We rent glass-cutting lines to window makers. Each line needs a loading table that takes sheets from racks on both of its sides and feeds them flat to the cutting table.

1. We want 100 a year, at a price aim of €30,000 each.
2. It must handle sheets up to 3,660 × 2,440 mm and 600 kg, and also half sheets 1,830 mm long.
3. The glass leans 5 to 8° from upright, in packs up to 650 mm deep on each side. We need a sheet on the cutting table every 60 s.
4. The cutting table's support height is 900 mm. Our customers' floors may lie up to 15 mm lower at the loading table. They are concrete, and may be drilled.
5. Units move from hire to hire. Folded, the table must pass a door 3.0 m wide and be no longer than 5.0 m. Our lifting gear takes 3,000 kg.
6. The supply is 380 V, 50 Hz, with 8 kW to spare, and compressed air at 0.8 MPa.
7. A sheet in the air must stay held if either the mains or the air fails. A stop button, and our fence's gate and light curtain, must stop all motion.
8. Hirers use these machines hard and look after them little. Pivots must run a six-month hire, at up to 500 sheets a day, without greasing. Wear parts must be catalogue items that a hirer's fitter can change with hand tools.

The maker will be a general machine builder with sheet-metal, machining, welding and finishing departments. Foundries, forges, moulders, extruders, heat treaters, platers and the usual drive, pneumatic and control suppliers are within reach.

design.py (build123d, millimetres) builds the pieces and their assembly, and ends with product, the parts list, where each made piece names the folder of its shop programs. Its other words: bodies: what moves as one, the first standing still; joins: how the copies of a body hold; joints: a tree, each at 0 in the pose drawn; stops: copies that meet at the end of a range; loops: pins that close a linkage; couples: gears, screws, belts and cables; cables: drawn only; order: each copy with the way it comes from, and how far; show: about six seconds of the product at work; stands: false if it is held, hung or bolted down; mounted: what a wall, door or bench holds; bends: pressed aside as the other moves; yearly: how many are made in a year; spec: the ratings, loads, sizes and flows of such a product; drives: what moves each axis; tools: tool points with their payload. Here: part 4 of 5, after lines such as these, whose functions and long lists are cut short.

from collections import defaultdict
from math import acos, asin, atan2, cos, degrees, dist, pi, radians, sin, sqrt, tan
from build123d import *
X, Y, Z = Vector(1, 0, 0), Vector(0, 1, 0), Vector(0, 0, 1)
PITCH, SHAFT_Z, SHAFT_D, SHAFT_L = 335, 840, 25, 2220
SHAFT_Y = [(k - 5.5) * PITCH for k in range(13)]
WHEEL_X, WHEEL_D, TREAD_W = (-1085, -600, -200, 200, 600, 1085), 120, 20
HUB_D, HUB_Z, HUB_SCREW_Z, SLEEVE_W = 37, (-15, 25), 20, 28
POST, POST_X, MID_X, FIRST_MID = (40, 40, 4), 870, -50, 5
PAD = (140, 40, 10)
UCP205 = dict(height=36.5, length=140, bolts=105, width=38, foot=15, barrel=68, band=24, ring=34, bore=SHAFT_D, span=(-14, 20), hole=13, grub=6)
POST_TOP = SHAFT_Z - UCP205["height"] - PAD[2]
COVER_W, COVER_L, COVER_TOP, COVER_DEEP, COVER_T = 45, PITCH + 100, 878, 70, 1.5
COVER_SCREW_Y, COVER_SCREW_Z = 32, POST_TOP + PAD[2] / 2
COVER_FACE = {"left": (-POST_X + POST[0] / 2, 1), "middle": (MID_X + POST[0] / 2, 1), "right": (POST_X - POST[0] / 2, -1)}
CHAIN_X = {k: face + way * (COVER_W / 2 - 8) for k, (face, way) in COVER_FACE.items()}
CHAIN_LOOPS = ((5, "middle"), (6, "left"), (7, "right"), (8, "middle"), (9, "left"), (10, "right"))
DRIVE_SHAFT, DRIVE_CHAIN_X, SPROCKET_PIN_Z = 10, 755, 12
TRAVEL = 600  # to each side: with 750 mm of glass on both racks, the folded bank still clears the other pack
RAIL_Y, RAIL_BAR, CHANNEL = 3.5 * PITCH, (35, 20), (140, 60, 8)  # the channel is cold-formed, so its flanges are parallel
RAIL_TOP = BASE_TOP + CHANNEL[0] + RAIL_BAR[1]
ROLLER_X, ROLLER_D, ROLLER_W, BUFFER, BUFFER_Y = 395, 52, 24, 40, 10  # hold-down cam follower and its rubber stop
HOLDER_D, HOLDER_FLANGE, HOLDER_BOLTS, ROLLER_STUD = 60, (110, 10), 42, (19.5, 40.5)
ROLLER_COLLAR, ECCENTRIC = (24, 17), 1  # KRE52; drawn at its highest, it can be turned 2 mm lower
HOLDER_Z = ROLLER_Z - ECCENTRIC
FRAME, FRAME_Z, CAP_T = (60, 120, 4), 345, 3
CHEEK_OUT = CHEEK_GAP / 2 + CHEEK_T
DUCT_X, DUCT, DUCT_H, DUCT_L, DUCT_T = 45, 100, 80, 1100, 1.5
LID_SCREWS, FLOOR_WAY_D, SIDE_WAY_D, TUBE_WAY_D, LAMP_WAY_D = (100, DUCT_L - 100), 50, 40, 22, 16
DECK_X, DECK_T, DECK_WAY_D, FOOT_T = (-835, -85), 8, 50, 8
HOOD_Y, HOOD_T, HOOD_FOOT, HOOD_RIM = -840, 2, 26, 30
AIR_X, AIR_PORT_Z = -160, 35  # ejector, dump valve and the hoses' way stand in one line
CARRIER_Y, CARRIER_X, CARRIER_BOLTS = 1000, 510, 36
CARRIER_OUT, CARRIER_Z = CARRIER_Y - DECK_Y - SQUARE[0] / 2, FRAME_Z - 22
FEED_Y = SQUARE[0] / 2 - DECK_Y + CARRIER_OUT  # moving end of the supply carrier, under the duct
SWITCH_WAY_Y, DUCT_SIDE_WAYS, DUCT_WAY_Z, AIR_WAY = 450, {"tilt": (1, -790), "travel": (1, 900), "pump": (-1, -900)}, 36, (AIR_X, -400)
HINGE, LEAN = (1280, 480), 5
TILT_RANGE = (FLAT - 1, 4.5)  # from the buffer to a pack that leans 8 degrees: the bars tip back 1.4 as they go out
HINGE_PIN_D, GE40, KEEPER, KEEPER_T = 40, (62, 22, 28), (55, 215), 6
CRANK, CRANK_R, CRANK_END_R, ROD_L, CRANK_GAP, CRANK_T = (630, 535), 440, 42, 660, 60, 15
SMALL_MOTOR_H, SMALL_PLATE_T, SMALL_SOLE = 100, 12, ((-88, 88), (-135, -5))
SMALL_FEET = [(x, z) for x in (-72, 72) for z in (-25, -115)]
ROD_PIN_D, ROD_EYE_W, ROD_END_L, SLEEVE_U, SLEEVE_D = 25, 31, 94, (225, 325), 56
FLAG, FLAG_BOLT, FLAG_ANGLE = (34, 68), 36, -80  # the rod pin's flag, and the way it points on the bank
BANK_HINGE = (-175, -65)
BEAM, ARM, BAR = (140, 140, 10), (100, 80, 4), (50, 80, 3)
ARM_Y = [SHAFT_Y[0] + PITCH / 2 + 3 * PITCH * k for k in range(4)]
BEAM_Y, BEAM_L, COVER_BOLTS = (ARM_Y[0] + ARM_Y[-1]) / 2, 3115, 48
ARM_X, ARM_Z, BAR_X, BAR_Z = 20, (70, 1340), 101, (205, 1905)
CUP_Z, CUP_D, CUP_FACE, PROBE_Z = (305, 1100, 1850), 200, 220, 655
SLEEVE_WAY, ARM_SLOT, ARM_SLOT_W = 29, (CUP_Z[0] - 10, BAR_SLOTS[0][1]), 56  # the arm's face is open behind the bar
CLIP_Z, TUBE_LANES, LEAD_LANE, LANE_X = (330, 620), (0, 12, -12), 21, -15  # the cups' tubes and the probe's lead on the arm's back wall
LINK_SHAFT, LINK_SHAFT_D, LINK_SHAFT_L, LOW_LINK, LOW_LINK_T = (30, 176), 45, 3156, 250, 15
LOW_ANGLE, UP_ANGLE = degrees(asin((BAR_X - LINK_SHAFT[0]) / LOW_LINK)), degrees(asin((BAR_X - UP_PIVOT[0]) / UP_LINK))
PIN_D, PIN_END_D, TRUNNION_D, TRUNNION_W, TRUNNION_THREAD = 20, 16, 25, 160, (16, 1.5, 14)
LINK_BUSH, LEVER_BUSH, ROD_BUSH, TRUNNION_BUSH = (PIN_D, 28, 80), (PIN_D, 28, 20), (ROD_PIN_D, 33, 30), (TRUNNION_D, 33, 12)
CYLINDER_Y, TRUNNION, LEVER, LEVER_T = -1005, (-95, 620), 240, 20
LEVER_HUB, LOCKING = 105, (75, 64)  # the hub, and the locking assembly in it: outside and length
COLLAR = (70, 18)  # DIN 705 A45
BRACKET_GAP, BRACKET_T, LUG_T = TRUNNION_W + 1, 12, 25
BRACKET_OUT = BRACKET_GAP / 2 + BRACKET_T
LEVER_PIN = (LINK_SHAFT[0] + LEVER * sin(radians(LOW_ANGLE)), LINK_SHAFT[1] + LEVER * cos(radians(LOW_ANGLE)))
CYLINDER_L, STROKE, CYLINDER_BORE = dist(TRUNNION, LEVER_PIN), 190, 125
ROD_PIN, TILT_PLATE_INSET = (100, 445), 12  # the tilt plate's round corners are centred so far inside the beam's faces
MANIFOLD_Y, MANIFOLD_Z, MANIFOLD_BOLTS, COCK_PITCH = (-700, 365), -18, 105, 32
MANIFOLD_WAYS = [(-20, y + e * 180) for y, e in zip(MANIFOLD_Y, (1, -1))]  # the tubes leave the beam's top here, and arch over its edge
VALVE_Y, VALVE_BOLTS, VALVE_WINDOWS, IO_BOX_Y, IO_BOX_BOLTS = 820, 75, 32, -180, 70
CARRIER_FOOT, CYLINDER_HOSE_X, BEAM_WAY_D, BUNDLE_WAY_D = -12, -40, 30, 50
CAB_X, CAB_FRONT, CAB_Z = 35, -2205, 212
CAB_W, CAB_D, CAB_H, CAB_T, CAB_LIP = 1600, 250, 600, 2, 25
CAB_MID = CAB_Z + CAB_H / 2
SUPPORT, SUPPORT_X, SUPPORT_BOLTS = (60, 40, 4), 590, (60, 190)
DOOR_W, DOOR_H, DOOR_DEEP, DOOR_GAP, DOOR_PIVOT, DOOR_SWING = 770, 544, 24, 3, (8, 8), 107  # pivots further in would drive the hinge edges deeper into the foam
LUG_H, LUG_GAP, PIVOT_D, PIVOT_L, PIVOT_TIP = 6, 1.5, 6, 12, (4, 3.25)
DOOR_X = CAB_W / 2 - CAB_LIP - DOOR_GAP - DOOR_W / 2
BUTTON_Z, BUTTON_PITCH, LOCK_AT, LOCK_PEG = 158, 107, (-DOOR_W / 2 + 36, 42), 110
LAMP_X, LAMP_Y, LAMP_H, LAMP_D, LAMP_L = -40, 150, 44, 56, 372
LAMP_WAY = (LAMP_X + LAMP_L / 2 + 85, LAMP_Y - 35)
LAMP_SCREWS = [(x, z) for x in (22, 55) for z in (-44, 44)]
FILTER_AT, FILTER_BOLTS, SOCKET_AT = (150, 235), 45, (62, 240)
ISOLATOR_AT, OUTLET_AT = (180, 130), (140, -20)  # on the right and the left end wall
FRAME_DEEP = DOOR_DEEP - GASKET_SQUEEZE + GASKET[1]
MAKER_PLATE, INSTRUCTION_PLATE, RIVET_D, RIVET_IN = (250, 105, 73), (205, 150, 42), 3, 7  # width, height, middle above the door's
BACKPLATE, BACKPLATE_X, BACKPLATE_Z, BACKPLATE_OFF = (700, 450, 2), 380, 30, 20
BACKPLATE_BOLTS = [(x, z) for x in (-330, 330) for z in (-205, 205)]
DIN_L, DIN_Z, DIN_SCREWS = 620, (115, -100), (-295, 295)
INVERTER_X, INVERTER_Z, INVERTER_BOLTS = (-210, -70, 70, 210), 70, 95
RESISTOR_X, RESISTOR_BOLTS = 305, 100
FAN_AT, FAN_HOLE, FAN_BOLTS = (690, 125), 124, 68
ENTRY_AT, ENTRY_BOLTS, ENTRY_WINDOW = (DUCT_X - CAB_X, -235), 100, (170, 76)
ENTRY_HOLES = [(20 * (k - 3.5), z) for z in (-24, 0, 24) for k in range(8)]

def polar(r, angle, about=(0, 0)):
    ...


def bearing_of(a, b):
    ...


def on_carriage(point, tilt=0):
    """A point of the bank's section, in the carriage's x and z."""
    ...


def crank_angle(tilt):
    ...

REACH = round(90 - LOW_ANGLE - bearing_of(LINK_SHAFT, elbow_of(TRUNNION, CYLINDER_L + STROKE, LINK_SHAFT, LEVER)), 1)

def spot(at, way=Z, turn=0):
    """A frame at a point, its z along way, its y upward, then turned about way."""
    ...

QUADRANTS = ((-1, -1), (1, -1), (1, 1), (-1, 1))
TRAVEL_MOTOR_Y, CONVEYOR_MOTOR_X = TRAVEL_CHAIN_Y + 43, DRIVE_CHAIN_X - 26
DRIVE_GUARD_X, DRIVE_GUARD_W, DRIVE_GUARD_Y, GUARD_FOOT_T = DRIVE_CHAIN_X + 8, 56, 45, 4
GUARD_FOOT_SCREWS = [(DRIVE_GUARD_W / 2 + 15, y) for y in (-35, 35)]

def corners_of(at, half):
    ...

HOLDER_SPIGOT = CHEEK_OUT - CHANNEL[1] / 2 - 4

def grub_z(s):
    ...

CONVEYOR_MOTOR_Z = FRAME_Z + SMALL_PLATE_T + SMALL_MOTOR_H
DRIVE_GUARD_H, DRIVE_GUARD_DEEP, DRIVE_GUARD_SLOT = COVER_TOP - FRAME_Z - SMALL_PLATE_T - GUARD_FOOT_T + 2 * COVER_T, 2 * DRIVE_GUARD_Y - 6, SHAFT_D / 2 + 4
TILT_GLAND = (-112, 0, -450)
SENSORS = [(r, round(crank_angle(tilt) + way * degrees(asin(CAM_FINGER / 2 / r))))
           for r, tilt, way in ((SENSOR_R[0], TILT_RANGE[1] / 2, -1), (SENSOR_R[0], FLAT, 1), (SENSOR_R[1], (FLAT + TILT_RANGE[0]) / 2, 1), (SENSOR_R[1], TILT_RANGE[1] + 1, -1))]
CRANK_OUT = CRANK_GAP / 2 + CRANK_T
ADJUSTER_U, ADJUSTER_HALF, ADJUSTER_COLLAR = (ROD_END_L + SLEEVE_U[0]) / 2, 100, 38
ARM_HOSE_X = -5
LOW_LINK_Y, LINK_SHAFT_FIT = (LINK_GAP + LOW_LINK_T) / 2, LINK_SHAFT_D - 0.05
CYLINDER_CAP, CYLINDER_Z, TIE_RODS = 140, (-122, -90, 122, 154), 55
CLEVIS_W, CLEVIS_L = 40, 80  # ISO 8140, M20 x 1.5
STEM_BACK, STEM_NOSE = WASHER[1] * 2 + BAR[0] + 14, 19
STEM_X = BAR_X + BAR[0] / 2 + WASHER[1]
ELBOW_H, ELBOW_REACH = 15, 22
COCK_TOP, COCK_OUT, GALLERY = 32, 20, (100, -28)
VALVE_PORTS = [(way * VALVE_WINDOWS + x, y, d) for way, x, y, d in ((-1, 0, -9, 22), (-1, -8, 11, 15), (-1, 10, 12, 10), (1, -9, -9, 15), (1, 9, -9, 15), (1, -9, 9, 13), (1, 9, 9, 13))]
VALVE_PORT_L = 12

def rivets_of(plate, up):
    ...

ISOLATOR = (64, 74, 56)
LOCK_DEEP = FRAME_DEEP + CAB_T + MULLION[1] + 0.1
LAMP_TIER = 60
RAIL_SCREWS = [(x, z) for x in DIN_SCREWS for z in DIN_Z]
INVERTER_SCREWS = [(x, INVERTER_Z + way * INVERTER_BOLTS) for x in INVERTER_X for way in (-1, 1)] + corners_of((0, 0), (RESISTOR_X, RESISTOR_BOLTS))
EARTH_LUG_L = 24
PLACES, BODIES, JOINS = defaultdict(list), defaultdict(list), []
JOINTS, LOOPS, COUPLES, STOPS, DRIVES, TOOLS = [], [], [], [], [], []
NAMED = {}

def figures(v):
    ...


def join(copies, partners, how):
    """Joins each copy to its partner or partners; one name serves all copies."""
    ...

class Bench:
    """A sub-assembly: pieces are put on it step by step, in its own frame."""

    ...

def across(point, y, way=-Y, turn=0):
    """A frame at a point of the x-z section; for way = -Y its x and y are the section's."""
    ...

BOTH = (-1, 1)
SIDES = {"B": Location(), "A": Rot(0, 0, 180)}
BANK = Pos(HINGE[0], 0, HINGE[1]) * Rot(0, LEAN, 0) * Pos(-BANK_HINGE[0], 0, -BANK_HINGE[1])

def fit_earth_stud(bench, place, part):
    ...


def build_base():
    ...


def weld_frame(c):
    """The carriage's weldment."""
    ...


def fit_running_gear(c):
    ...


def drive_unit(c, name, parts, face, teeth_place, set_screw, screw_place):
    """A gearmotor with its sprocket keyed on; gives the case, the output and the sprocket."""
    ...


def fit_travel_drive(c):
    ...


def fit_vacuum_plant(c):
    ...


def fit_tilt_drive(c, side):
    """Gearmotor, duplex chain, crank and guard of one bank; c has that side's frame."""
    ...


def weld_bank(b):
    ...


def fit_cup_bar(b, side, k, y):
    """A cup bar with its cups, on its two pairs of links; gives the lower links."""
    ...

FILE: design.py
def build_bank(side):
    name, reach, case, rod = f"bank {side}", f"link shaft {side}", f"cylinder {side}", f"piston {side}"
    b = Bench(name, name, SIDES[side] * BANK)
    b.joint(f"tilt {side}", "carriage", (BANK_HINGE[0], 0, BANK_HINGE[1]), Y, moves=name, range=list(TILT_RANGE))
    b.joint(f"reach {side}", name, (LINK_SHAFT[0], BEAM_Y, LINK_SHAFT[1]), Y, moves=reach, range=[0, REACH])
    weld_bank(b)
    links = [link for k, y in enumerate(ARM_Y, 1) for link in fit_cup_bar(b, side, k, y)]
    v, hub_place = Bench(f"lever {side}", reach, b.frame), across(LINK_SHAFT, CYLINDER_Y + LEVER_T / 2 + 6 - LOCKING[1], Y)  # set to one side, to leave room for the key
    hub = v.put("Lever hub", hub_place)[0]
    lever = v.put("Lever", across(LINK_SHAFT, CYLINDER_Y + LEVER_T / 2, turn=90 - LOW_ANGLE), Y, 30, to=hub)
    v.put("Lever bush", across(LEVER_PIN, CYLINDER_Y + LEVER_T / 2), travel=25, to=lever, by="press")
    locking = v.put("Locking assembly", hub_place, travel=70, to=hub, by="clamp")
    b.take(v, X, 150)
    collars = [across(LINK_SHAFT, CYLINDER_Y + e * (BRACKET_OUT + 1.3), Y * e) for e in BOTH]
    b.put("Shaft collar", collars, X, 100, body=reach)
    shaft = b.put("Link shaft", across(LINK_SHAFT, BEAM_Y + LINK_SHAFT_L / 2, turn=90 - LOW_ANGLE), travel=LINK_SHAFT_L + 20, body=reach)[0]
    join(locking, shaft, "clamp")
    b.put("Spring pin 8x70", [place * spot((0, 0, LOW_LINK_T / 2), -Y) for n, place in links], travel=80, body=reach, to=[(n, shaft) for n, place in links], by="press")
    b.put("Set screw M10x12", [place * spot((0, LINK_SHAFT_FIT / 2 + 12, COLLAR[1] / 2), Y) for place in collars], body=reach)
    aim = bearing_of(TRUNNION, LEVER_PIN)
    place, along = Pos(TRUNNION[0], CYLINDER_Y, TRUNNION[1]) * Rot(0, 90 - aim, 0), Vector(cos(radians(aim)), 0, sin(radians(aim)))
    parts = b.unit([("Cylinder barrel", place, case), ("Cylinder rear cap", place, case), ("Cylinder front cap", place, case), ("Piston rod", place, rod)], Z, 400)
    b.put("Trunnion pin", [across(TRUNNION, CYLINDER_Y + e * TRUNNION_W / 2, Y * e) for e in BOTH], travel=30, body=case)
    b.put("Clevis screw", across(LEVER_PIN, CYLINDER_Y - CLEVIS_W / 2), travel=70, body=rod)
    b.put("Nut M16", across(LEVER_PIN, CYLINDER_Y + CLEVIS_W / 2, Y), travel=25, body=rod)
    swing = [aim - bearing_of(TRUNNION, polar(LEVER, 90 - LOW_ANGLE - REACH * n / 20, LINK_SHAFT)) for n in range(21)]
    b.joint(case, name, (TRUNNION[0], CYLINDER_Y, TRUNNION[1]), Y, range=[round(min(swing), 2), round(max(swing), 2)])
    b.joint(rod, case, (TRUNNION[0], CYLINDER_Y, TRUNNION[1]), along, "slide", range=[0, round(dist(TRUNNION, polar(LEVER, 90 - LOW_ANGLE - REACH, LINK_SHAFT)) - CYLINDER_L, 2)])
    LOOPS.append({"between": [rod, reach], "at": b.point(LEVER_PIN[0], CYLINDER_Y, LEVER_PIN[1]), "axis": b.way(Y)})
    # 125 mm bore at 0.8 MPa: it pushes 9.8 kN on an arm of 205 mm and pulls 9.2 kN on 228 mm, less a tenth for its seals. It runs from end to end.
    # The rated sheet asks 1,550 N m: half of what the locking assembly holds, and 65 MPa in the shaft's more loaded end.
    DRIVES.append({"joint": f"reach {side}", "by": [parts[0], parts[3]], "rated": 1800, "peak": 1800, "speed": 20, "brake": False})
    return b


def hang_bank(c, side):
    """Hinges the bank to the carriage and couples it to its crank; c has that side's frame."""
    c.take(build_bank(side), X, 500)
    for e in BOTH:
        hinge = across(HINGE, e * RAIL_Y, Y * e)
        if e < 0:  # this hinge locates the bank; the other floats on its pin
            c.put("Hinge spacer", [hinge * spot((0, 0, f * GE40[2] / 2), Z * f) for f in BOTH], -Z, 130)
        p = Bench(f"hinge pin {side}{(e + 3) // 2}", "carriage", c.frame)
        keeper = hinge * Pos(0, 0, CHEEK_OUT) * Rot(0, 0, KEEPER[1] if e < 0 else 180 - KEEPER[1])
        p.put("Hinge keeper", keeper, to=p.put("Hinge pin", hinge * Pos(0, 0, -CHEEK_OUT - 4)))
        c.take(p, Y * e, 130)
        c.put("Bolt M10x16", keeper * Pos(KEEPER[0], 0, KEEPER_T))
    name, crank, bank = f"rod {side}", f"crank {side}", f"bank {side}"
    rod_line = lambda tilt: (polar(CRANK_R, crank_angle(tilt), CRANK), on_carriage(ROD_PIN, tilt))
    low, high = rod_line(0)
    r = Bench(name, name, c.frame * across(low, 0, turn=bearing_of(low, high)))
    neck = r.put("Gooseneck", Pos(0, 0, -LUG_T / 2))[0]
    r.put("Rod sleeve", spot((SLEEVE_U[0], 0, 0), X), -X, 60, to=neck)
    r.put("Rod bush", Pos(ROD_L, 0, -ROD_BUSH[2] / 2), travel=35, to=neck, by="press")
    r.put("Thin nut M24", spot((SLEEVE_U[0], 0, 0), -X))
    r.put("Rod adjuster", spot((ADJUSTER_U, 0, 0), X), -X, 55)
    r.put("Left-hand nut M24", spot((ROD_END_L, 0, 0), X), -X, 55)
    r.unit([("Rod end", Location(), name), ("Rod end ball", Location(), crank)], -X, 40)
    c.take(r, Z, 300)
    for point, body, way, turn in ((low, crank, Y, -crank_angle(0)), (high, bank, -Y, FLAG_ANGLE - LEAN)):
        pin, p = across(point, 0, way, turn), Bench(f"{body} pin", body, c.frame)
        c.put("Rod spacer", [pin * Pos(0, 0, z) for z in (0.15 - CRANK_GAP / 2, ROD_EYE_W / 2 + 0.15)], Z, 90, body)
        p.put("Rod pin flag", pin * Pos(0, 0, CRANK_OUT), to=p.put("Rod pin", pin * Pos(0, 0, -CRANK_OUT - 2)))
        c.take(p, way, 110)
        c.put("Bolt M8x16", pin * Pos(FLAG_BOLT, 0, CRANK_OUT + KEEPER_T), body=body)
    fold = [bearing_of(*rod_line(t)) - crank_angle(t) - bearing_of(low, high) + crank_angle(0) for t in TILT_RANGE]
    c.joint(name, crank, (low[0], 0, low[1]), -Y, range=[round(a, 2) for a in fold])
    LOOPS.append({"between": [name, bank], "at": c.point(high[0], 0, high[1]), "axis": c.way(Y)})


def welded_cover(piece, place, width, foot=None):
    g = Bench(f"{piece.lower()} {len(PLACES[piece]) + 1}", "carriage", place)
    body = g.put(piece, Location())
    side = g.put(f"{piece} side", spot((width / 2 - 2 * COVER_T, 0, 0), X), to=body)
    if foot:
        g.put(f"{piece} foot", place.inverse() * foot, travel=-20, to=(*body, *side))
    return g


def fit_conveyor(c):
    face = spot((CONVEYOR_MOTOR_X, SHAFT_Y[DRIVE_SHAFT], CONVEYOR_MOTOR_Z), X)
    m, case, output, pinion = drive_unit(c, "conveyor motor", ("Conveyor gearmotor", "Conveyor output", "Motor sprocket"), (face, face),
                                         face * Pos(0, 0, DRIVE_CHAIN_X - CONVEYOR_MOTOR_X), "Set screw M6x6", spot((0, -12.5 - 6, SPROCKET_PIN_Z), -Y))
    c.take(m, Z, 500)
    c.put("Bolt M10x25", [face * spot((x, 15 - SMALL_MOTOR_H, z), Y) for x, z in SMALL_FEET], travel=30)
    sprockets, bolts = {}, []
    for k, y in enumerate(SHAFT_Y):
        name = f"shaft {k + 1}"
        on_shaft = lambda x, way: spot((x, y, SHAFT_Z), X * way)
        items = [(x, "wheel", -1 if x > 0 else 1) for x in WHEEL_X] + [(e * POST_X, "bearing", e) for e in BOTH] + [(MID_X, "bearing", -1)] * (k >= FIRST_MID)
        items += [(CHAIN_X[where], "sprocket", COVER_FACE[where][1]) for first, where in CHAIN_LOOPS if k in (first, first + 1)] + [(DRIVE_CHAIN_X, "sprocket", 1)] * (k == DRIVE_SHAFT)
        s = Bench(name, name)
        shaft = s.put("Driven shaft" if any(kind == "sprocket" for x, kind, way in items) else "Idle shaft", on_shaft(0, 1))[0]
        grubs, pins = [], []
        for x, kind, way in sorted(items, key=lambda item: abs(item[0])):
            place, end, travel = on_shaft(x, way), X if x > 0 else -X, SHAFT_L / 2 - abs(x) + 40
            if kind == "wheel":
                w = Bench(f"wheel {len(PLACES['Wheel hub']) + 1}", name, place)
                w.put("Wheel tyre", Location(), travel=0, to=w.put("Wheel hub", Location()), by="overmould", in_place="poured")
                s.take(w, end, travel)
                grubs.append(place * spot((0, SHAFT_D / 2 + 6, HUB_SCREW_Z), Y))
            elif kind == "bearing":
                s.unit([("Shaft bearing", place, "carriage"), ("Shaft bearing ring", place, name)], end, travel)
                grubs.append(place * spot((0, SHAFT_D / 2 + 6, grub_z(UCP205)), Y))
                bolts += [Pos(x, y + e * UCP205["bolts"] / 2, POST_TOP + PAD[2] + UCP205["foot"]) for e in BOTH]
            else:
                sprockets[k, x] = s.put("Shaft sprocket", place, end, travel)[0]
                pins.append((Pos(x + way * SPROCKET_PIN_Z, y, SHAFT_Z), (sprockets[k, x], shaft)))
        s.put("Set screw M6x6", grubs, travel=10)
        if pins:
            s.put("Spring pin 6x36", [p for p, held in pins], travel=45, to=[held for p, held in pins], by="press")
        c.take(s, Z, 250)
        c.joint("conveyor" if k == DRIVE_SHAFT else name, "carriage", (0, y, SHAFT_Z), -X, moves=name)
    c.put("Bolt M10x25", bolts, travel=30)
    joint_of = lambda k: "conveyor" if k == DRIVE_SHAFT else f"shaft {k + 1}"
    for first, where in sorted(CHAIN_LOOPS, key=lambda loop: abs(loop[0] - DRIVE_SHAFT)):
        x, (wall, way), y = CHAIN_X[where], COVER_FACE[where], SHAFT_Y[first] + PITCH / 2
        chain = c.put("Shaft chain", spot((x, SHAFT_Y[first], SHAFT_Z), X), travel=0, in_place="opened")[0]
        led, leads = (first, first + 1) if first < DRIVE_SHAFT else (first + 1, first)
        COUPLES.append({"follows": joint_of(led), "drive": joint_of(leads), "between": [sprockets[led, x], sprockets[leads, x]], "belt": chain})
        c.take(welded_cover("Chain cover", spot((wall + way * COVER_W / 2, y, COVER_TOP), Z, 90 - 90 * way), COVER_W), Z, 130)
        c.put("Screw M5x8", [spot((wall + way * COVER_T, y + e * (PITCH / 2 - COVER_SCREW_Y), COVER_SCREW_Z), X * way) for e in BOTH], travel=12)
    y = SHAFT_Y[DRIVE_SHAFT]
    chain = c.put("Drive chain", spot((DRIVE_CHAIN_X, y, CONVEYOR_MOTOR_Z), X, 90), travel=0, in_place="opened")[0]
    COUPLES.append({"follows": "conveyor motor", "drive": "conveyor", "between": [pinion, sprockets[DRIVE_SHAFT, DRIVE_CHAIN_X]], "belt": chain})
    foot = Pos(DRIVE_GUARD_X, y, FRAME_Z + SMALL_PLATE_T)
    c.take(welded_cover("Drive guard", spot((DRIVE_GUARD_X, y - DRIVE_GUARD_Y, COVER_TOP - DRIVE_GUARD_H / 2), -Y), DRIVE_GUARD_W, foot), -Y, 130)
    c.put("Screw M6x12", [foot * Pos(u, v, GUARD_FOOT_T) for u, v in GUARD_FOOT_SCREWS], travel=0, path=[[0, 0, 25], [0, -130, 0]])
    # 1.1 kW, 14:1, chain 14 to 13 teeth: 90 N m; 106 rpm is 40 m/min. Shafts 6 to 12 are driven, the others idle.
    # The motor's 4 N m brake gives 52 N m here: 870 N at the wheels, which the driven ones pass on at a friction of 0.3
    DRIVES.append({"joint": "conveyor", "by": [case, output], "rated": 90, "peak": 160, "speed": 640, "brake": True})


CABINET = spot((CAB_X, CAB_FRONT, CAB_MID), -Y)
CAB_BACK = CAB_FRONT + CAB_D
ENTRY = spot((CAB_X + ENTRY_AT[0], CAB_BACK, CAB_MID + ENTRY_AT[1]), Y)
DIN_ROWS = ((("Main breaker", 72), ("Drive breaker", 54), ("Motor breaker", 45), ("Control breaker", 36), ("Power supply", 63), ("Safety relay", 45), ("PLC", 220)),
            (("Contactor", 45), ("Contactor", 45), ("Contactor", 45), ("Brake relays", 64), ("Terminal strip", 260)))


def backplate_frame(e):
    return spot((CAB_X + e * BACKPLATE_X, CAB_BACK - CAB_T - BACKPLATE_OFF, CAB_MID + BACKPLATE_Z), -Y)

def fit_cabinet(c):
    w = Bench("cabinet", "carriage")
    shell = w.put("Cabinet shell", CABINET)[0]
    rebate = CABINET * Pos(0, 0, -FRAME_DEEP)
    frame = w.put("Door frame", rebate * Pos(0, 0, -CAB_T), X, CAB_W + 20, to=shell)[0]
    w.put("Mullion", rebate * spot((0, 0, -CAB_T), -Z), X, 850, to=(shell, frame))
    pivots = [(CAB_X + e * (DOOR_X + DOOR_W / 2 - DOOR_PIVOT[0]), CAB_FRONT + DOOR_PIVOT[1]) for e in BOTH]
    for e, (x, y) in zip(BOTH, pivots):
        w.put("Door lug", [Pos(x, y, CAB_MID + f * (DOOR_H / 2 + LUG_GAP + LUG_H / 2) - LUG_H / 2) for f in BOTH], X * e, 70, to=shell)
    w.put("Backplate boss", [backplate_frame(e) * Pos(x, z, -BACKPLATE_OFF) for e in BOTH for x, z in BACKPLATE_BOLTS], to=shell)
    ends = [spot((CAB_X + e * CAB_W / 2, CAB_FRONT, CAB_MID), X * e) for e in BOTH]
    w.put("Cabinet left end", ends[0], travel=40, to=(shell, frame))
    w.put("Cabinet right end", ends[1], travel=40, to=(shell, frame))
    fit_earth_stud(w, Pos(CAB_X - BACKPLATE_X, CAB_FRONT + 110, CAB_Z + CAB_T) * Rot(0, 0, 90), shell)
    fan = spot((CAB_X + FAN_AT[0], CAB_FRONT + FAN_AT[1], CAB_Z), -Z)
    for piece, place in (("Filter fan", fan), ("Outlet filter", ends[0] * Pos(-OUTLET_AT[0], OUTLET_AT[1], 0))):
        w.put(piece, place, travel=70)
        w.put("Tapping screw", [place * Pos(x, y, 3) for x, y in corners_of((0, 0), (FAN_BOLTS, FAN_BOLTS))])
    w.put("Isolator handle", ends[1] * Pos(*ISOLATOR_AT, 0))
    w.put("Isolator", ends[1] * spot((*ISOLATOR_AT, -CAB_T), -Z), travel=0, path=[[-80, 0, 0], [0, -CAB_D, 0]])
    regulator = ends[0] * Pos(-FILTER_AT[0], FILTER_AT[1], 0)
    w.unit([("Filter regulator", regulator, None), ("Filter bowl", regulator, None)], -X, 20)
    w.put("Tapping screw", [regulator * Pos(e * FILTER_BOLTS, 0, 3) for e in BOTH])
    w.put("Pendant socket", ends[1] * Pos(*SOCKET_AT, 0), travel=30)
    w.put("Ring nut", ends[1] * Pos(*SOCKET_AT, -CAB_T - 6), travel=0, path=[[-80, 0, 0], [0, -CAB_D, 0]])
    lamp, top = Bench("signal lamp", "carriage"), CAB_Z + CAB_H
    w.put(f"Grommet {LAMP_WAY_D}", Pos(CAB_X + LAMP_WAY[0], CAB_FRONT + LAMP_WAY[1], top))
    axis = spot((CAB_X + LAMP_X - LAMP_L / 2, CAB_FRONT + LAMP_Y, top + LAMP_H), X)
    lamp.unit([("Lamp body", axis, None)] + [(f"Lamp {colour}", axis * Pos(0, 0, 10 + LAMP_TIER * k), None) for k, colour in enumerate(("red", "amber", "green"))], Z, 0)
    brackets = [spot((CAB_X + LAMP_X + e * LAMP_L / 2, CAB_FRONT + LAMP_Y, top), Y * e) for e in BOTH]
    for e, place in zip(BOTH, brackets):
        lamp.put("Lamp bracket", place, X * e, 80)
        lamp.put("Screw M5x8", place * spot((-CAB_T, LAMP_H, 0), -X))
    w.take(lamp, Z, 20)
    w.put("Tapping screw", [place * spot((x, CAB_T, z), Y) for place in brackets for x, z in LAMP_SCREWS])
    c.take(w, -Y, 300)
    c.put("Bolt M8x16", [Pos(e * SUPPORT_X, CAB_FRONT + y, CAB_Z + CAB_T) for e in BOTH for y in SUPPORT_BOLTS], travel=60)
    c.put("Lock nut M8", [spot((e * SUPPORT_X, CAB_FRONT + y, CAB_Z - SUPPORT[2]), -Z) for e in BOTH for y in SUPPORT_BOLTS], travel=45)
    t = BACKPLATE[2]
    control, drive = Bench("control panel", "carriage", backplate_frame(-1)), Bench("drive panel", "carriage", backplate_frame(1))
    control.put("Control backplate", Location())
    rails = control.put("DIN rail", [Pos(0, z, t) for z in DIN_Z])
    control.put("Tapping screw", [Pos(x, z, t + 1) for x, z in RAIL_SCREWS])
    for row, z, rail in zip(DIN_ROWS, DIN_Z, rails):
        x = 30 - DIN_L / 2
        for piece, width in row:
            control.put(piece, Pos(x + width / 2, z, t), X, DIN_L / 2 - x + 10, to=rail, by="clamp")
            x += width + 8
    drive.put("Drive backplate", Location())
    drive.put("Inverter", [Pos(x, INVERTER_Z, t) for x in INVERTER_X])
    drive.put("Brake resistor", [Pos(e * RESISTOR_X, 0, t) for e in BOTH])
    drive.put("Tapping screw", [Pos(x, z, t + 2) for x, z in INVERTER_SCREWS])
    for panel in (control, drive):
        c.take(panel, -Y, 260)
        c.put("Screw M6x12", [panel.frame * Pos(x, z, t) for x, z in BACKPLATE_BOLTS])
    c.put("Door gasket", rebate, travel=45, to=frame, by="glue")
    for e, name, (x, y) in zip(BOTH, ("left door", "right door"), pivots):
        d = Bench(name, name, CABINET * Pos(e * DOOR_X, 0, 0))
        leaf = d.put(name.capitalize(), Location())[0]
        fit_earth_stud(d, spot((e * (DOOR_W / 2 - 90), -60, -CAB_T), -Z, 90), leaf)
        piece, plate = ("Maker plate", MAKER_PLATE) if e < 0 else ("Instruction plate", INSTRUCTION_PLATE)
        d.put(piece, Pos(0, plate[2], 0))
        d.put("Rivet", [Pos(u, v, 1) for u, v in rivets_of(plate, plate[2])])
        fittings = [("Blanking plug", 0, 0)]
        if e < 0:
            d.put("Door tab", Pos(DOOR_W / 2, 0, -DOOR_DEEP - CAB_T), -Z, to=leaf)
            d.put("Legend plate", [Pos(f * BUTTON_PITCH, BUTTON_Z, 0) for f in BOTH])
            fittings += [("Stop button", -BUTTON_PITCH, 1), ("Reset button", BUTTON_PITCH, 1)]
        else:
            d.unit([("Lock body", Pos(*LOCK_AT, 0), name), ("Lock handle", Pos(*LOCK_AT, 0), "lock")], Z, 40)
            d.put("Ring nut", Pos(*LOCK_AT, -CAB_T - 6), -Z, 35)
        for piece, u, z in fittings:
            d.put(piece, Pos(u, BUTTON_Z, z), travel=55)
        d.put("Ring nut", [Pos(u, BUTTON_Z, -CAB_T - 6) for piece, u, z in fittings], -Z, 50)
        c.take(d, -Y, 70)
        c.put("Door pivot", [spot((x, y, CAB_MID + f * (DOOR_H / 2 + 0.2 + PIVOT_L - PIVOT_TIP[1])), Z * f) for f in BOTH], travel=40)
        first = {"lock": 90} if e > 0 else {"lock": 90, "right door": 90}
        c.joint(name, "carriage", (x, y, CAB_MID), Z * e, range=[0, DOOR_SWING], after=first)
    cam = d.frame * Pos(*LOCK_AT, -LOCK_DEEP - 3.1)
    c.put("Lock cam", cam, travel=0, body="lock", path=[[0, 60, 0], [0, 0, ENTRY_AT[1] - LOCK_AT[1]], [0, CAB_D, 0]])
    c.put("Screw M5x8", cam * spot((0, 0, 0), -Z), travel=12, body="lock")
    c.put("Cable entry", ENTRY)
    c.put("Tapping screw", [ENTRY * Pos(e * ENTRY_BOLTS, 0, 3) for e in BOTH])
    d.joint("lock", "right door", (*LOCK_AT, 0), Z, range=[0, 90], holds_by=["Lock handle-1", "Lock body-1"])  # it has its own detent


def build_machine():
    shop, c = build_base(), Bench("carriage", "carriage")
    shop.joint("travel", "base", (0, RAIL_Y, RAIL_TOP), X, "slide", moves="carriage", range=[-TRAVEL, TRAVEL])
    weld_frame(c)
    fit_running_gear(c)
    fit_travel_drive(c)
    shop.take(c, Z, 400)
    c = Bench("machine", "carriage")
    c.steps = shop.steps
    for e, f in QUADRANTS:
        h = Bench(f"hold-down {len(PLACES['Roller holder']) + 1}", "carriage", spot((e * ROLLER_X, f * (RAIL_Y + CHEEK_OUT), HOLDER_Z), Y * -f))
        h.put("Roller holder", Location())
        roller = h.put("Hold-down roller", Pos(0, ECCENTRIC, HOLDER_SPIGOT), travel=45)[0]
        h.put("Thin nut M20 fine", spot((0, ECCENTRIC, -HOLDER_FLANGE[1]), -Z))
        c.take(h, Y * f, 60)
        c.put("Bolt M10x20", [h.frame * spot((u * HOLDER_BOLTS, 0, -HOLDER_FLANGE[1]), -Z) for u in BOTH], travel=25)
        if f > 0:
            STOPS.append({"joint": "travel", "at": e * TRAVEL, "between": [roller, NAMED["buffers"][e > 0]]})
    fit_vacuum_plant(c)
    for side, frame in SIDES.items():
        s = Bench("machine", "carriage", frame)
        s.steps = c.steps
        fit_tilt_drive(s, side)
        hang_bank(s, side)
    fit_conveyor(c)
    fit_cabinet(c)
    return c.steps


ORDER = build_machine()


# ---------------------------------------------------------------- cables and hoses
#
# Rails
#   380 V 50 Hz, 32 A: supply box > supply carrier > padlockable isolator > main breaker; about 8 kW installed, 17 A with every motor at its rating.
#   380 V drives, 20 A: main breaker > drive breaker > two contactors in series, each held in by a channel of the safety relay > four inverters.
#   380 V pump, 2.5 A: main breaker > motor breaker > third contactor, whose coil the PLC drives; it stays on after a stop, so the glass stays held.
#   24 V, 10 A: main breaker > control breaker, 6 A > power supply > safety relay, PLC, switches, fan and lamp.
#   24 V switched, 6 A of these: safety relay > brake relays, dump valve, and both valve islands by the terminal strip.
#   Air, 0.8 MPa: supply box > filter regulator > the ejector's through port > dump valve > both valve islands. Vacuum, -70 to -90 kPa: pump > receiver > both valve islands.
# Loads
#   Tilt B and tilt A (2.2 kW, 5 A, 9 A peak): inverters 1 and 2, of which the PLC runs only one at a time, cable 4 x 2.5; their brakes (24 V, 1.7 A) on brake relays 1 and 2, cable 2 x 1.5; a 300 W resistor on each inverter.
#   Travel (1.1 kW, 2.7 A): inverter 3, cable 4 x 1.5; its brake (24 V, 1 A) on brake relay 3, cable 2 x 1.5; its encoder to the PLC's counter, screened cable.
#   Conveyor (1.1 kW, 2.7 A): inverter 4; its brake (24 V, 0.8 A) on brake relay 4; one cable 4 x 1.5 with a screened pair for the brake. Vacuum pump (0.75 kW, 1.9 A): third contactor, cable 4 x 1.5.
#   Two travel switches, and each crank's upright and flat switch: PLC inputs, one lead each. Each bank's probes, reed switches, vacuum switch and valves:
#   its junction box, one 12-core cable through the carrier.
#   Safety relay, in: stop and reset buttons; each crank's two overtravel switches; the fence's gate and light curtain, by their own lead from the console's socket.
#   Safety relay, out: both contactors' coils, each inverter's safe torque off, the switched 24 V, and a signal to the PLC. When it drops, the brakes close,
#   the dump valve vents the banks and the pilot check valves lock both cylinders. Each grip valve has two coils and a detent, and stays as it was last set
#   without current or air: the bank with the sheet stays on the vacuum, and the idle bank's open cups stay shut off from it.
# Each carrier holds cables and hoses side by side and is drawn as one cable, as are the cores of a cable

CABLES = []
RUBBER, GREY_LEAD, EARTH = "black rubber", "grey plastic", "green plastic"
TUBE_D, AIR_D, HOSE_D, LEAD_D, CARRIER_D = 8, 10, 16, 5, 40


def station(body, at, way, frame=Location()):
    b = Bench(body, body, frame)
    return [body, b.point(*at), b.way(Vector(way).normalized())]


def laid(d, corners, body="carriage", frame=Location()):
    """The stations of a cable that runs straight from corner to corner and bends at 3.3 diameters."""
    points = [Vector(c) for c in corners]
    ways = [(b - a).normalized() for a, b in zip(points, points[1:])]
    run = [(points[0], ways[0])]
    for corner, before, after in zip(points[1:], ways, ways[1:]):
        back = 3.3 * d * tan(radians(before.get_angle(after)) / 2)
        run += [(corner - before * back, before), (corner + after * back, after)]
    run.append((points[-1], ways[-1]))
    return [station(body, tuple(at), way, frame) for (at, way), (last, _) in zip(run, [(Vector(0, 0, -1e4), 0)] + run) if (at - last).length > 1]


def cable(d, *stretches, finish=RUBBER):
    CABLES.append({"d": d, "finish": finish, "through": [s for stretch in stretches for s in stretch]})


def wire(d, *corners, finish=RUBBER, body="carriage", frame=Location()):
    cable(d, laid(d, corners, body, frame), finish=finish)


def on(piece, *at, k=1):
    """A point of a copy, in the machine's frame."""
    return tuple((PLACES[piece][k - 1] * Pos(*at)).position)


def turned_to(side, *points):
    return [tuple((SIDES[side] * Pos(*p)).position) for p in points]


def terminal(n):
    return on("Terminal strip", 10 * n - 125, -26, 18)


def earth_lug(k):
    return on("Earth lug", EARTH_LUG_L, 0, 3, k=k)


def from_cabinet(lane, source, y):
    """From a terminal, through its grommet, under the end beam and along the duct as far as y."""
    (u, v), (x, depth, z) = ENTRY_HOLES[lane], source
    grommet = (ENTRY * Pos(u, v, 0)).position
    track = (DUCT_X - 0.55 * u, FRAME_Z + 30 + 0.7 * v)
    inside = CAB_FRONT + 60 + 3 * lane
    return [source, (x, depth, z - 45), (x, inside, z - 90), (x, inside, grommet.Z), (grommet.X, inside, grommet.Z), (grommet.X, SHAFT_Y[0] + 90, grommet.Z), (track[0], -RAIL_Y - 180, track[1]), (track[0], y, track[1])]


def out_below(lane, source, y, z, off=(0, 0)):
    run = from_cabinet(lane, source, y - 120)
    return run + [(DUCT_X + off[0], y + off[1], FRAME_Z + 50), (DUCT_X + off[0], y + off[1], z)]


def out_aside(lane, source, way, rise=0):
    side, y = DUCT_SIDE_WAYS[way]
    return from_cabinet(lane, source, y - 130) + [(DUCT_X - 10 * side, y, FRAME_Z + DUCT_WAY_Z + rise)]


def wire_carriage():
    inverter = lambda k: on("Inverter", 0, -82, 90, k=k)
    side_z, below, hose_z = FRAME_Z + DUCT_WAY_Z, FRAME_Z - 60, FRAME_Z - 130
    # Supply: one carrier holds the mains cable and the air hose
    cable(36, [station("base", on("Supply box", 0, 0, 95), -Y), station("base", (DUCT_X - 100, FEED_Y, 19), X), station("base", (DUCT_X + TRAVEL / 2, FEED_Y, 19), X),
               station("carriage", (DUCT_X + TRAVEL / 2, FEED_Y, 260), -X), station("carriage", (DUCT_X + 110, FEED_Y, 200), -X), station("carriage", (DUCT_X, FEED_Y, CARRIER_Z - 36), Z)])
    wire(14, *from_cabinet(16, on("Isolator", 0, ISOLATOR[1] / 2, 36), FEED_Y - 130), (DUCT_X - 8, FEED_Y, side_z), (DUCT_X - 8, FEED_Y, CARRIER_Z - 30))
    inlet, outlet = on("Filter regulator", -28, 0, 38), on("Filter regulator", 28, 0, 38)
    wire(AIR_D, (DUCT_X + 9, FEED_Y, CARRIER_Z - 30), (DUCT_X + 9, FEED_Y, side_z + 28), (DUCT_X + 9, -RAIL_Y - 330, side_z + 28), (inlet[0] + 140, -RAIL_Y - 330, below),
         (inlet[0] + 140, CAB_BACK + 15, below), (inlet[0] + 140, CAB_BACK + 15, inlet[2]), (inlet[0], CAB_BACK + 15, inlet[2]), inlet)
    pump_y, air_in, air_out = DUCT_SIDE_WAYS["pump"][1], on("Ejector", 0, -38, AIR_PORT_Z), on("Dump valve", 0, 52, AIR_PORT_Z)
    wire(AIR_D, outlet, (outlet[0], outlet[1] - 36, outlet[2]), (outlet[0] + 24, outlet[1] - 36, outlet[2] - 66), (outlet[0] + 32, outlet[1] + 10, outlet[2] - 110),
         (outlet[0] + 32, CAB_BACK + 40, outlet[2] - 110), (outlet[0] + 115, CAB_BACK + 40, outlet[2] - 110), (outlet[0] + 115, CAB_BACK + 40, below - 20),
         (outlet[0] + 115, -RAIL_Y - 400, below - 20), (DUCT_X - 10, -RAIL_Y - 400, side_z + 28),
         (DUCT_X - 10, pump_y - 120, side_z + 28), (DUCT_X - 10, pump_y, side_z - 9), (air_in[0], pump_y, air_in[2]), air_in)
    wire(AIR_D, on("Ejector", 0, 38, AIR_PORT_Z), on("Dump valve", 0, -52, AIR_PORT_Z))
    x, y, z = on("Dump valve", 8, -46, 77)
    run = out_aside(7, on("Safety relay", 18, -50, 40), "pump")[:-1]
    wire(LEAD_D, *run, (DUCT_X + 10, pump_y + 10, side_z), (x + 2, pump_y + 10, side_z), (x + 2, HOOD_Y + 20, side_z), (x + 18, HOOD_Y + 70, z), (x + 18, y - 60, z), (x, y - 30, z), (x, y, z), finish=GREY_LEAD)
    # Earth: the base from the supply box, the carriage from the cabinet's earth terminal; each motor by a core of its own cable
    (x, y, z), (bx, by, bz) = earth_lug(1), on("Supply box", 75, 0, 30)
    wire(5, (bx, by, bz), (bx + 20, by, bz), (x - 12, y, z), (x, y, z), finish=EARTH, body="base")
    x, y, z = earth_lug(2)
    run = from_cabinet(15, terminal(25), 0)[:5]
    wire(5, *run, (run[-1][0], CAB_BACK + 25, run[-1][2]), (x, CAB_BACK + 45, z), (x, y, z), finish=EARTH)
    (x, y, z), (bx, by, bz) = earth_lug(3), on("Travel gearmotor", -112, 0, -195)  # the travel motor hangs unguarded, so it is bonded to the frame as well
    wire(5, (x, y, z), (x + 30, y, z), (x + 30, y, bz), (bx, by, bz), finish=EARTH)
    # Motors
    brake = lambda k: on("Brake relays", 16 * k - 40, -39, 24)
    for d, lane, source, off in ((13, 0, inverter, -4), (7, 17, brake, 8)):
        x, y, z = on("Tilt gearmotor", TILT_GLAND[0], off, TILT_GLAND[2])
        wire(d, *out_aside(lane, source(1), "tilt", off), (x - 20, DUCT_SIDE_WAYS["tilt"][1], side_z + off), (x, y - 110, z), (x, y, z))
        x, y, z = on("Tilt gearmotor", TILT_GLAND[0], off, TILT_GLAND[2], k=2)
        wire(d, *out_below(lane + 1, source(2), CARRIER_Y, below + off, (-9, off)), (x, CARRIER_Y + off, below + off), (x, CARRIER_Y - 100, z), (x, y, z))
    (x, y, z), way_y = on("Travel gearmotor", -92, 0, -308), DUCT_SIDE_WAYS["travel"][1]
    for d, lane, source, off in ((11, 2, inverter(3), -6), (7, 19, brake(3), 3)):
        wire(d, *out_aside(lane, source, "travel", off), (x + 45, way_y, side_z + off), (x + 45, y + 106 + off, side_z + off), (x + 45, y + 106 + off, z + off), (x, y + 45, z + off), (x, y, z + off))
    wire(6, *out_aside(8, terminal(24), "travel", 11), (x + 65, way_y, side_z + 11), (x + 65, y - 40, side_z + 11), (x + 65, y - 40, z + 20), (x + 23, y - 40, z + 20), finish=GREY_LEAD)
    x, y, z = on("Conveyor gearmotor", -92, 0, -308)
    wire(11, *from_cabinet(3, inverter(4), y), (x - 90, y, z), (x, y, z))
    x, y, z = on("Vacuum pump", 50, -40, 182)
    wire(10, *out_aside(6, on("Contactor", 0, -39, 30, k=3), "pump", 8), (x, pump_y, side_z + 8), (x, pump_y, z), (x, y, z))
    # Switches
    for k in (1, 2):
        x, y, z = on("Proximity switch", 0, 0, 60, k=k)
        wire(LEAD_D, *out_below(8 + k, terminal(21 + k), -CARRIER_Y, z, (14, 20 * k - 30)), (x, -CARRIER_Y + 20 * k - 30, z), (x, y, z), finish=GREY_LEAD)
    relay = lambda x: on("Safety relay", x, -50, 40)
    sources = [(11, terminal(18)), (12, terminal(19)), (20, relay(-18)), (22, relay(-4)), (13, terminal(20)), (14, terminal(21)), (21, relay(-11)), (23, relay(3))]
    for k, (lane, source) in enumerate(sources):
        (x, y, z), off = on("Proximity switch", 0, 0, 60, k=k + 3), 10 * (k % len(SENSORS) - 1.5)
        way_y = SWITCH_WAY_Y * (1 if y > 0 else -1)
        wire(LEAD_D, *out_below(lane, source, way_y, below, (0, off)), (x, way_y + off, below), (x, way_y + off, z), (x, y, z), finish=GREY_LEAD)
    # Vacuum plant, and what goes to the banks
    (x0, y0, z0), (x1, y1, z1) = on("Vacuum pump", 190, 0, 85), on("Receiver", 210, 0, 100)
    wire(HOSE_D, (x0, y0, z0), (x1 + 58, y0, z0), (x1 + 58, y1, z1), (x1, y1, z1))
    x, y, z = on("Ejector", 0, -15, 100)
    wire(TUBE_D, (x, y, z), (x, y, z + 60), (x, y1 - 20, z + 60), (x1 - 10, y1 - 20, z1 + 40))
    for n, side in enumerate(SIDES):
        e = 1 - 2 * n
        signal, air, vacuum = turned_to(side, *[(CARRIER_X + u, CARRIER_Y + v, CARRIER_Z + 20) for u, v in ((-12, -6), (0, -13), (5, 7))])
        wire(9, *out_below(4 + n, terminal(16 - 3 * n), e * CARRIER_Y, below - 22, (-8 * n + 9 * (1 - n), -6 * e)), (*signal[:2], below - 22), signal, finish=GREY_LEAD)
        x, y, z = on("Receiver", 10 * e, 0, 20)
        wire(HOSE_D, (x, y, z), (x, y, hose_z), *[(x, vacuum[1], hose_z)] * (side == "B"), (*vacuum[:2], hose_z), vacuum)
        x = AIR_WAY[0] + 8 * e
        wire(AIR_D, (x, *air_out[1:]), (x, AIR_WAY[1], air_out[2]), (x, AIR_WAY[1], hose_z + 16), (x, air[1], hose_z + 16), (*air[:2], hose_z + 16), air)


def wire_bank(side):
    bank, frame, inner, top = f"bank {side}", SIDES[side] * BANK, -BEAM[0] / 2, BEAM[1] / 2
    run = lambda d, *corners: laid(d, corners, bank, frame)
    foot = CARRIER_FOOT
    cable(CARRIER_D, [station("carriage", (CARRIER_X, CARRIER_Y, CARRIER_Z + DECK_T + 36), Z, SIDES[side]), station("carriage", (CARRIER_X + 150, CARRIER_Y, 630), (12, 0, 5), SIDES[side]),
                      station(bank, (foot - 125, CARRIER_Y, 290), X, frame), station(bank, (foot, CARRIER_Y, 160), -Z, frame), station(bank, (foot, CARRIER_Y, top + 36), -Z, frame)])
    # Inside the beam
    port = lambda k: (inner + VALVE_PORT_L, VALVE_Y - VALVE_PORTS[k][0], VALVE_PORTS[k][1])
    to_port = lambda k, x: [(x, *port(k)[1:]), port(k)]
    cable(HOSE_D, run(HOSE_D, (foot + 8, CARRIER_Y + 4, top + 20), (foot + 8, CARRIER_Y + 4, port(0)[2]), *to_port(0, foot + 8)))
    cable(AIR_D, run(AIR_D, (foot - 4, CARRIER_Y - 12, top + 20), (foot - 4, CARRIER_Y - 12, port(1)[2]), *to_port(1, foot - 4)))
    cable(9, run(9, (foot - 11, CARRIER_Y + 4, top + 20), (foot - 11, CARRIER_Y + 4, 35), (-6, IO_BOX_Y + 5, 35), (-6, IO_BOX_Y + 5, top)), finish=GREY_LEAD)
    cable(6, run(6, (6, IO_BOX_Y + 5, top), (6, IO_BOX_Y + 5, 20), *to_port(2, 6)), finish=GREY_LEAD)
    # Out of the beam's top and over its edge: a feed to the end of each manifold, and six tubes to its cocks
    cock_x, cock_z, gallery_z = inner - COCK_OUT, MANIFOLD_Z + COCK_TOP, MANIFOLD_Z + GALLERY[1]
    toward = lambda m: 1 if MANIFOLD_WAYS[m][1] > MANIFOLD_Y[m] else -1
    for m, (x, y) in enumerate(MANIFOLD_WAYS):
        level = -50 + 12 * m
        cable(AIR_D, run(AIR_D, (cock_x, MANIFOLD_Y[m] + toward(m) * GALLERY[0], gallery_z), (cock_x, y, gallery_z), (cock_x, y, top + 40), (x, y, top + 40), (x, y, level),
                         (x, VALVE_Y - 200, level), *to_port(3 + m, x + 14 * (1 - m))))
    # The cylinder: both hoses and the reed switches' lead hang in a loop, then go into the beam
    case, mouth = PLACES["Cylinder barrel"][side == "A"], -CYLINDER_CAP / 2 - 16
    rear, front = (CYLINDER_Z[0] + CYLINDER_Z[1]) / 2, (CYLINDER_Z[2] + CYLINDER_Z[3]) / 2
    along_barrel = lambda d, *corners: laid(d, corners, f"cylinder {side}", case)
    hang = lambda y, out: [station(bank, at, way, frame) for at, way in (((115, y + 0.75 * out, 530), -Z), ((30, y + out, 400), (-3, 0, -1)), ((-85, y + out / 2, 300), -Z))]
    starts = (along_barrel(TUBE_D, (mouth, 0, rear), (mouth - 27, 0, rear), (mouth - 27, 22, front - 20)), [station(f"cylinder {side}", (mouth, 0, front), -X, case)])
    for n, start in enumerate(starts):
        y = CYLINDER_Y + 6 - 12 * n
        cable(TUBE_D, start, hang(y, 50 - 95 * n),
              run(TUBE_D, (CYLINDER_HOSE_X, y, top + 40), (CYLINDER_HOSE_X, y, 10 * n), (28 + 10 * n, y + 60, 10 * n), *to_port(5 + n, 28 + 10 * n)), finish=(RUBBER, GREY_LEAD)[n])
    x = CYLINDER_HOSE_X + 8
    cable(LEAD_D, along_barrel(LEAD_D, (-CYLINDER_BORE / 2 + 3, 30, 50), (mouth - 10, 34, 50), (mouth - 10, 34, front)), hang(CYLINDER_Y, 68),
          run(LEAD_D, (x, CYLINDER_Y, top + 40), (x, CYLINDER_Y, 48), (-6, CYLINDER_Y + 60, 48), (-7, IO_BOX_Y - 5, 48), (-7, IO_BOX_Y - 5, top)), finish=GREY_LEAD)
    # Up the arms, in the clips on their back walls. The lowest tube and the probe's lead arch up from the bar, and unroll through the slot as it goes out;
    # the two upper tubes only slacken, and are drawn through their clips when a cup is moved.
    elbow_x, arch = STEM_X - STEM_BACK - ELBOW_H, 180
    for k, y in enumerate(ARM_Y):
        bar, m = f"bar {side}{k + 1}", k // 2
        at = lambda body, x, lane, z, way: station(body, (x, y + lane, z), way, frame)
        for n, (z, lane) in enumerate(zip(CUP_Z, TUBE_LANES)):
            cock = 3 * (k in (0, 3)) + n
            cock_y, level, crown = MANIFOLD_Y[m] + toward(m) * COCK_PITCH * (2.5 - cock), 24 - 10 * cock, top + 30 + 5 * cock
            way = polar(13, 60 * cock + 30, MANIFOLD_WAYS[m])
            down = run(TUBE_D, (LANE_X, y + lane, CLIP_Z[0]), (LANE_X, y + lane, top + 70), (-8, y + lane, top + 25), (-8, y + lane, level), (*way, level), (*way, crown),
                       (cock_x, cock_y, crown), (cock_x, cock_y, cock_z))
            clip = [at(bank, LANE_X, lane, CLIP_Z[1], -Z)]
            if n == 0:
                r, high = (elbow_x - LANE_X) / 2, CLIP_Z[0] + arch
                cable(TUBE_D, [at(bar, elbow_x, 0, z + ELBOW_REACH, Z), at(bar, elbow_x, 0, high, Z), at(bar, LANE_X + r, 0, high + r, -X), at(bar, LANE_X, 0, high, -Z)], down)
            else:
                cap = [at(bank, ARM_HOSE_X, 0, ARM_Z[1], -Z), at(bank, LANE_X, lane, ARM_SLOT[1] - 60, -Z)] * (n == 2)
                cable(TUBE_D, [at(bar, elbow_x, 0, z - ELBOW_REACH, -Z)], cap, clip, down)
        if k in (1, 2):
            x, r, high = BAR_X - BAR[0] / 2 - 8, 26, CLIP_Z[1] + arch
            cable(LEAD_D, [at(bar, x, 0, PROBE_Z, -X), at(bar, LANE_X + 2 * r, 0, PROBE_Z + r, Z), at(bar, LANE_X + 2 * r, LEAD_LANE, high, Z), at(bar, LANE_X + r, LEAD_LANE, high + r, -X),
                           at(bar, LANE_X, LEAD_LANE, high, -Z)],
                  run(LEAD_D, (LANE_X, y + LEAD_LANE, CLIP_Z[1]), (LANE_X, y + LEAD_LANE, top + 70), (3, y + 16, top + 25), (3, y + 16, 40), (7 * k - 7, IO_BOX_Y - 5, 40), (7 * k - 7, IO_BOX_Y - 5, top)),
                  finish=GREY_LEAD)


def wire_cabinet():
    high = {"Main breaker": 42.5, "Drive breaker": 42.5, "Control breaker": 42.5, "Brake resistor": RESISTOR_BOLTS - 12, "Motor breaker": 45, "Power supply": 62.5, "Safety relay": 50, "PLC": 45, "Contactor": 39, "Brake relays": 39, "Terminal strip": 26, "Inverter": 82}

    def link(d, a, b, z, finish=RUBBER):
        """Between two terminals (piece, copy, x, +1 above or -1 below), along the level z of the backplate."""
        ends = [on(piece, x, e * high[piece], 24, k=k) for piece, k, x, e in (a, b)]
        level = CAB_MID + BACKPLATE_Z + z
        wire(d, ends[0], *[(x, y - abs(z) / 20, level) for x, y, _ in ends], ends[1], finish=finish)

    (x, y, z), (bx, by, bz), roof = on("Isolator", 0, -ISOLATOR[1] / 2, 36), on("Main breaker", -27, 42.5, 40), CAB_Z + CAB_H
    wire(12, (x, y, z), (x, y, roof - 22), (bx, by, roof - 22), (bx, by, bz))
    link(6, ("Main breaker", 1, 9, 1), ("Motor breaker", 1, 0, 1), 195)
    link(6, ("Main breaker", 1, -9, 1), ("Control breaker", 1, 0, 1), 208)
    link(8, ("Main breaker", 1, 27, 1), ("Drive breaker", 1, 18, 1), 186)
    link(4, ("Control breaker", 1, -9, -1), ("Power supply", 1, -20, -1), 30)
    link(8, ("Drive breaker", 1, 0, -1), ("Contactor", 1, -15, 1), 0)
    link(6, ("Contactor", 1, 0, -1), ("Contactor", 2, 0, -1), -170)
    link(6, ("Motor breaker", 1, -15, -1), ("Contactor", 3, 0, 1), 20)
    link(4, ("Power supply", 1, 0, -1), ("Safety relay", 1, -7, -1), 35, GREY_LEAD)
    link(4, ("Power supply", 1, 20, 1), ("PLC", 1, -90, 1), 200, GREY_LEAD)
    for k in (1, 2):
        link(4, ("Safety relay", 1, 4 * k - 6, -1), ("Contactor", k, 15, 1), -6 * k, GREY_LEAD)
    link(4, ("PLC", 1, -75, -1), ("Contactor", 3, 15, 1), 16, GREY_LEAD)
    link(4, ("Safety relay", 1, 18, 1), ("PLC", 1, -104, 1), 188, GREY_LEAD)
    link(4, ("Safety relay", 1, 12, -1), ("Terminal strip", 1, 15, 1), -35, GREY_LEAD)
    link(4, ("Safety relay", 1, 7, -1), ("Brake relays", 1, -20, 1), -25, GREY_LEAD)
    link(5, ("PLC", 1, -95, -1), ("Brake relays", 1, 0, 1), 10, GREY_LEAD)
    link(9, ("PLC", 1, -40, -1), ("Terminal strip", 1, 40, 1), -10, GREY_LEAD)
    for k in range(1, 5):
        link(7, ("Contactor", 2, 15, -1), ("Inverter", k, -28, -1), -172 - 7 * k)
        link(4, ("PLC", 1, 40 + 11 * k, 1), ("Inverter", k, 28, 1), 180 + 7 * k, GREY_LEAD)
        link(4, ("Safety relay", 1, 4 * k - 4, 1), ("Inverter", k, 12, 1), 210 + 5 * k, GREY_LEAD)
    for k in (1, 2):
        link(5, ("Inverter", k, 28, -1), ("Brake resistor", k, 18, -1), -110 - 15 * k)
    (x, y, z), (bx, by, bz) = on("Brake relays", 24, -39, 24), on("Inverter", -12, -82, 60, k=4)  # the conveyor brake's pair joins its motor's cable here
    wire(5, (x, y, z), (x, y, z - 14), (x, by, z - 26), (bx, by, z - 26), (bx, by, bz))
    (x, y, z), (tx, ty, tz) = on("Filter fan", -59, 0, -60), terminal(11)
    wire(4, (x, y, z), (x, y, z + 45), (x - 80, y + 60, z + 45), (tx, y + 60, z + 45), (tx, ty, tz - 40), (tx, ty, tz), finish=GREY_LEAD)
    (x, y, z), (tx, ty, tz) = earth_lug(4), terminal(6)
    wire(5, (x, y, z), (x, y + 40, z), (tx, ty, tz - 60), (tx, ty, tz), finish=EARTH)
    (px, py, pz), (sx, sy, sz) = on("PLC", 0, 45, 40), on("Safety relay", -12, 50, 50)
    x, y, z = on("Lamp body", 0, 15, LAMP_L)
    hole_x, hole_y = CAB_X + LAMP_WAY[0], CAB_FRONT + LAMP_WAY[1]
    cable(8, [station("carriage", (x, y, z), X), station("carriage", (x + 25, y, z), X)], laid(8, [(hole_x, hole_y, roof), (hole_x, hole_y, roof - 35), (px, py, roof - 35), (px, py, pz)]))
    for off, (tx, ty, tz) in ((4, (px + 22, py, pz)), (-4, (sx, sy - 16, sz))):  # the console's lead, and the fence's
        x, y, z = on("Pendant socket", off, 0, -25)
        wire(6, (x, y, z), (tx, y, z + 25), (tx, ty, z + 25), (tx, ty, tz), finish=GREY_LEAD)
    # Across the left door's hinge: both buttons' leads, and an earth strap for each door
    hinge_x = CAB_X - CAB_W / 2 + 70
    for n, button in enumerate(("Stop button", "Reset button")):
        x, y, z = on(button, 0, 0, -45)
        cable(4, laid(4, [(x, y, z), (x, y + 16, z), (x - 40, y + 16, z + 25 + 6 * n), (hinge_x + 30, y - 10, z + 25 + 6 * n)], "left door"),
              [station("carriage", (hinge_x, CAB_FRONT + 150, z - 160 + 6 * n), Y)],
              laid(4, [(hinge_x, sy + 8 * n, z), (hinge_x, sy + 8 * n, sz + 40), (sx, sy + 8 * n, sz + 40), (sx, sy + 8 * n, sz)]), finish=GREY_LEAD)
    for k, e, door_name in zip((5, 6), BOTH, ("left door", "right door")):
        x, y, z = (backplate_frame(e) * Pos(e * BACKPLATE_BOLTS[-1][0], BACKPLATE_BOLTS[0][1], 6)).position
        cable(4, [station(door_name, earth_lug(k), -Z), station("carriage", (x, CAB_FRONT + 110, z - 45), Y), station("carriage", (x, y, z), Y)], finish=EARTH)


wire_carriage()
wire_cabinet()
for bank_side in SIDES:
    wire_bank(bank_side)


def thread(male, d, pitch, start, end):
    return {"male": male, "d": d, "pitch": pitch, "from": figures(start), "to": figures(end)}


def axial(male, d, pitch, z0, z1):
    return thread(male, d, pitch, (0, 0, z0), (0, 0, z1))


def made(material, finish, *threads):
    return {"material": material, "finish": finish, **({"threads": list(threads)} if threads else {})}


def bought(name, finish, material, grams, *threads):
    return {"bought": name, "finish": finish, "material": material, "grams": grams, **({"threads": list(threads)} if threads else {})}


def ring_thread(s, pitch):
    return thread(False, s["grub"], pitch, (0, s["ring"] / 2, grub_z(s)), (0, s["bore"] / 2, grub_z(s)))


GREY, TEAL, IVORY, ZINC, BLACK = "#bfc0c2 paint", "#00878d paint", "#d6d6d0 paint", "zinc steel", "black plastic"
S235, S355, DC01, C45 = "mild steel S235", "structural steel S355", "steel DC01", "steel C45"
TILT_UNIT = "planetary geared motor 2.2 kW 380 V, 235:1, for 5,000 N m and 60 kN on its shaft, with spring-applied 24 V brake of 30 N m"
TRAVEL_UNIT = "geared motor 1.1 kW 380 V, 39:1, for 300 N m, with 24 V brake and encoder"
CONVEYOR_UNIT = "geared motor 1.1 kW 380 V, 14:1, with spring-applied 24 V brake of 4 N m"
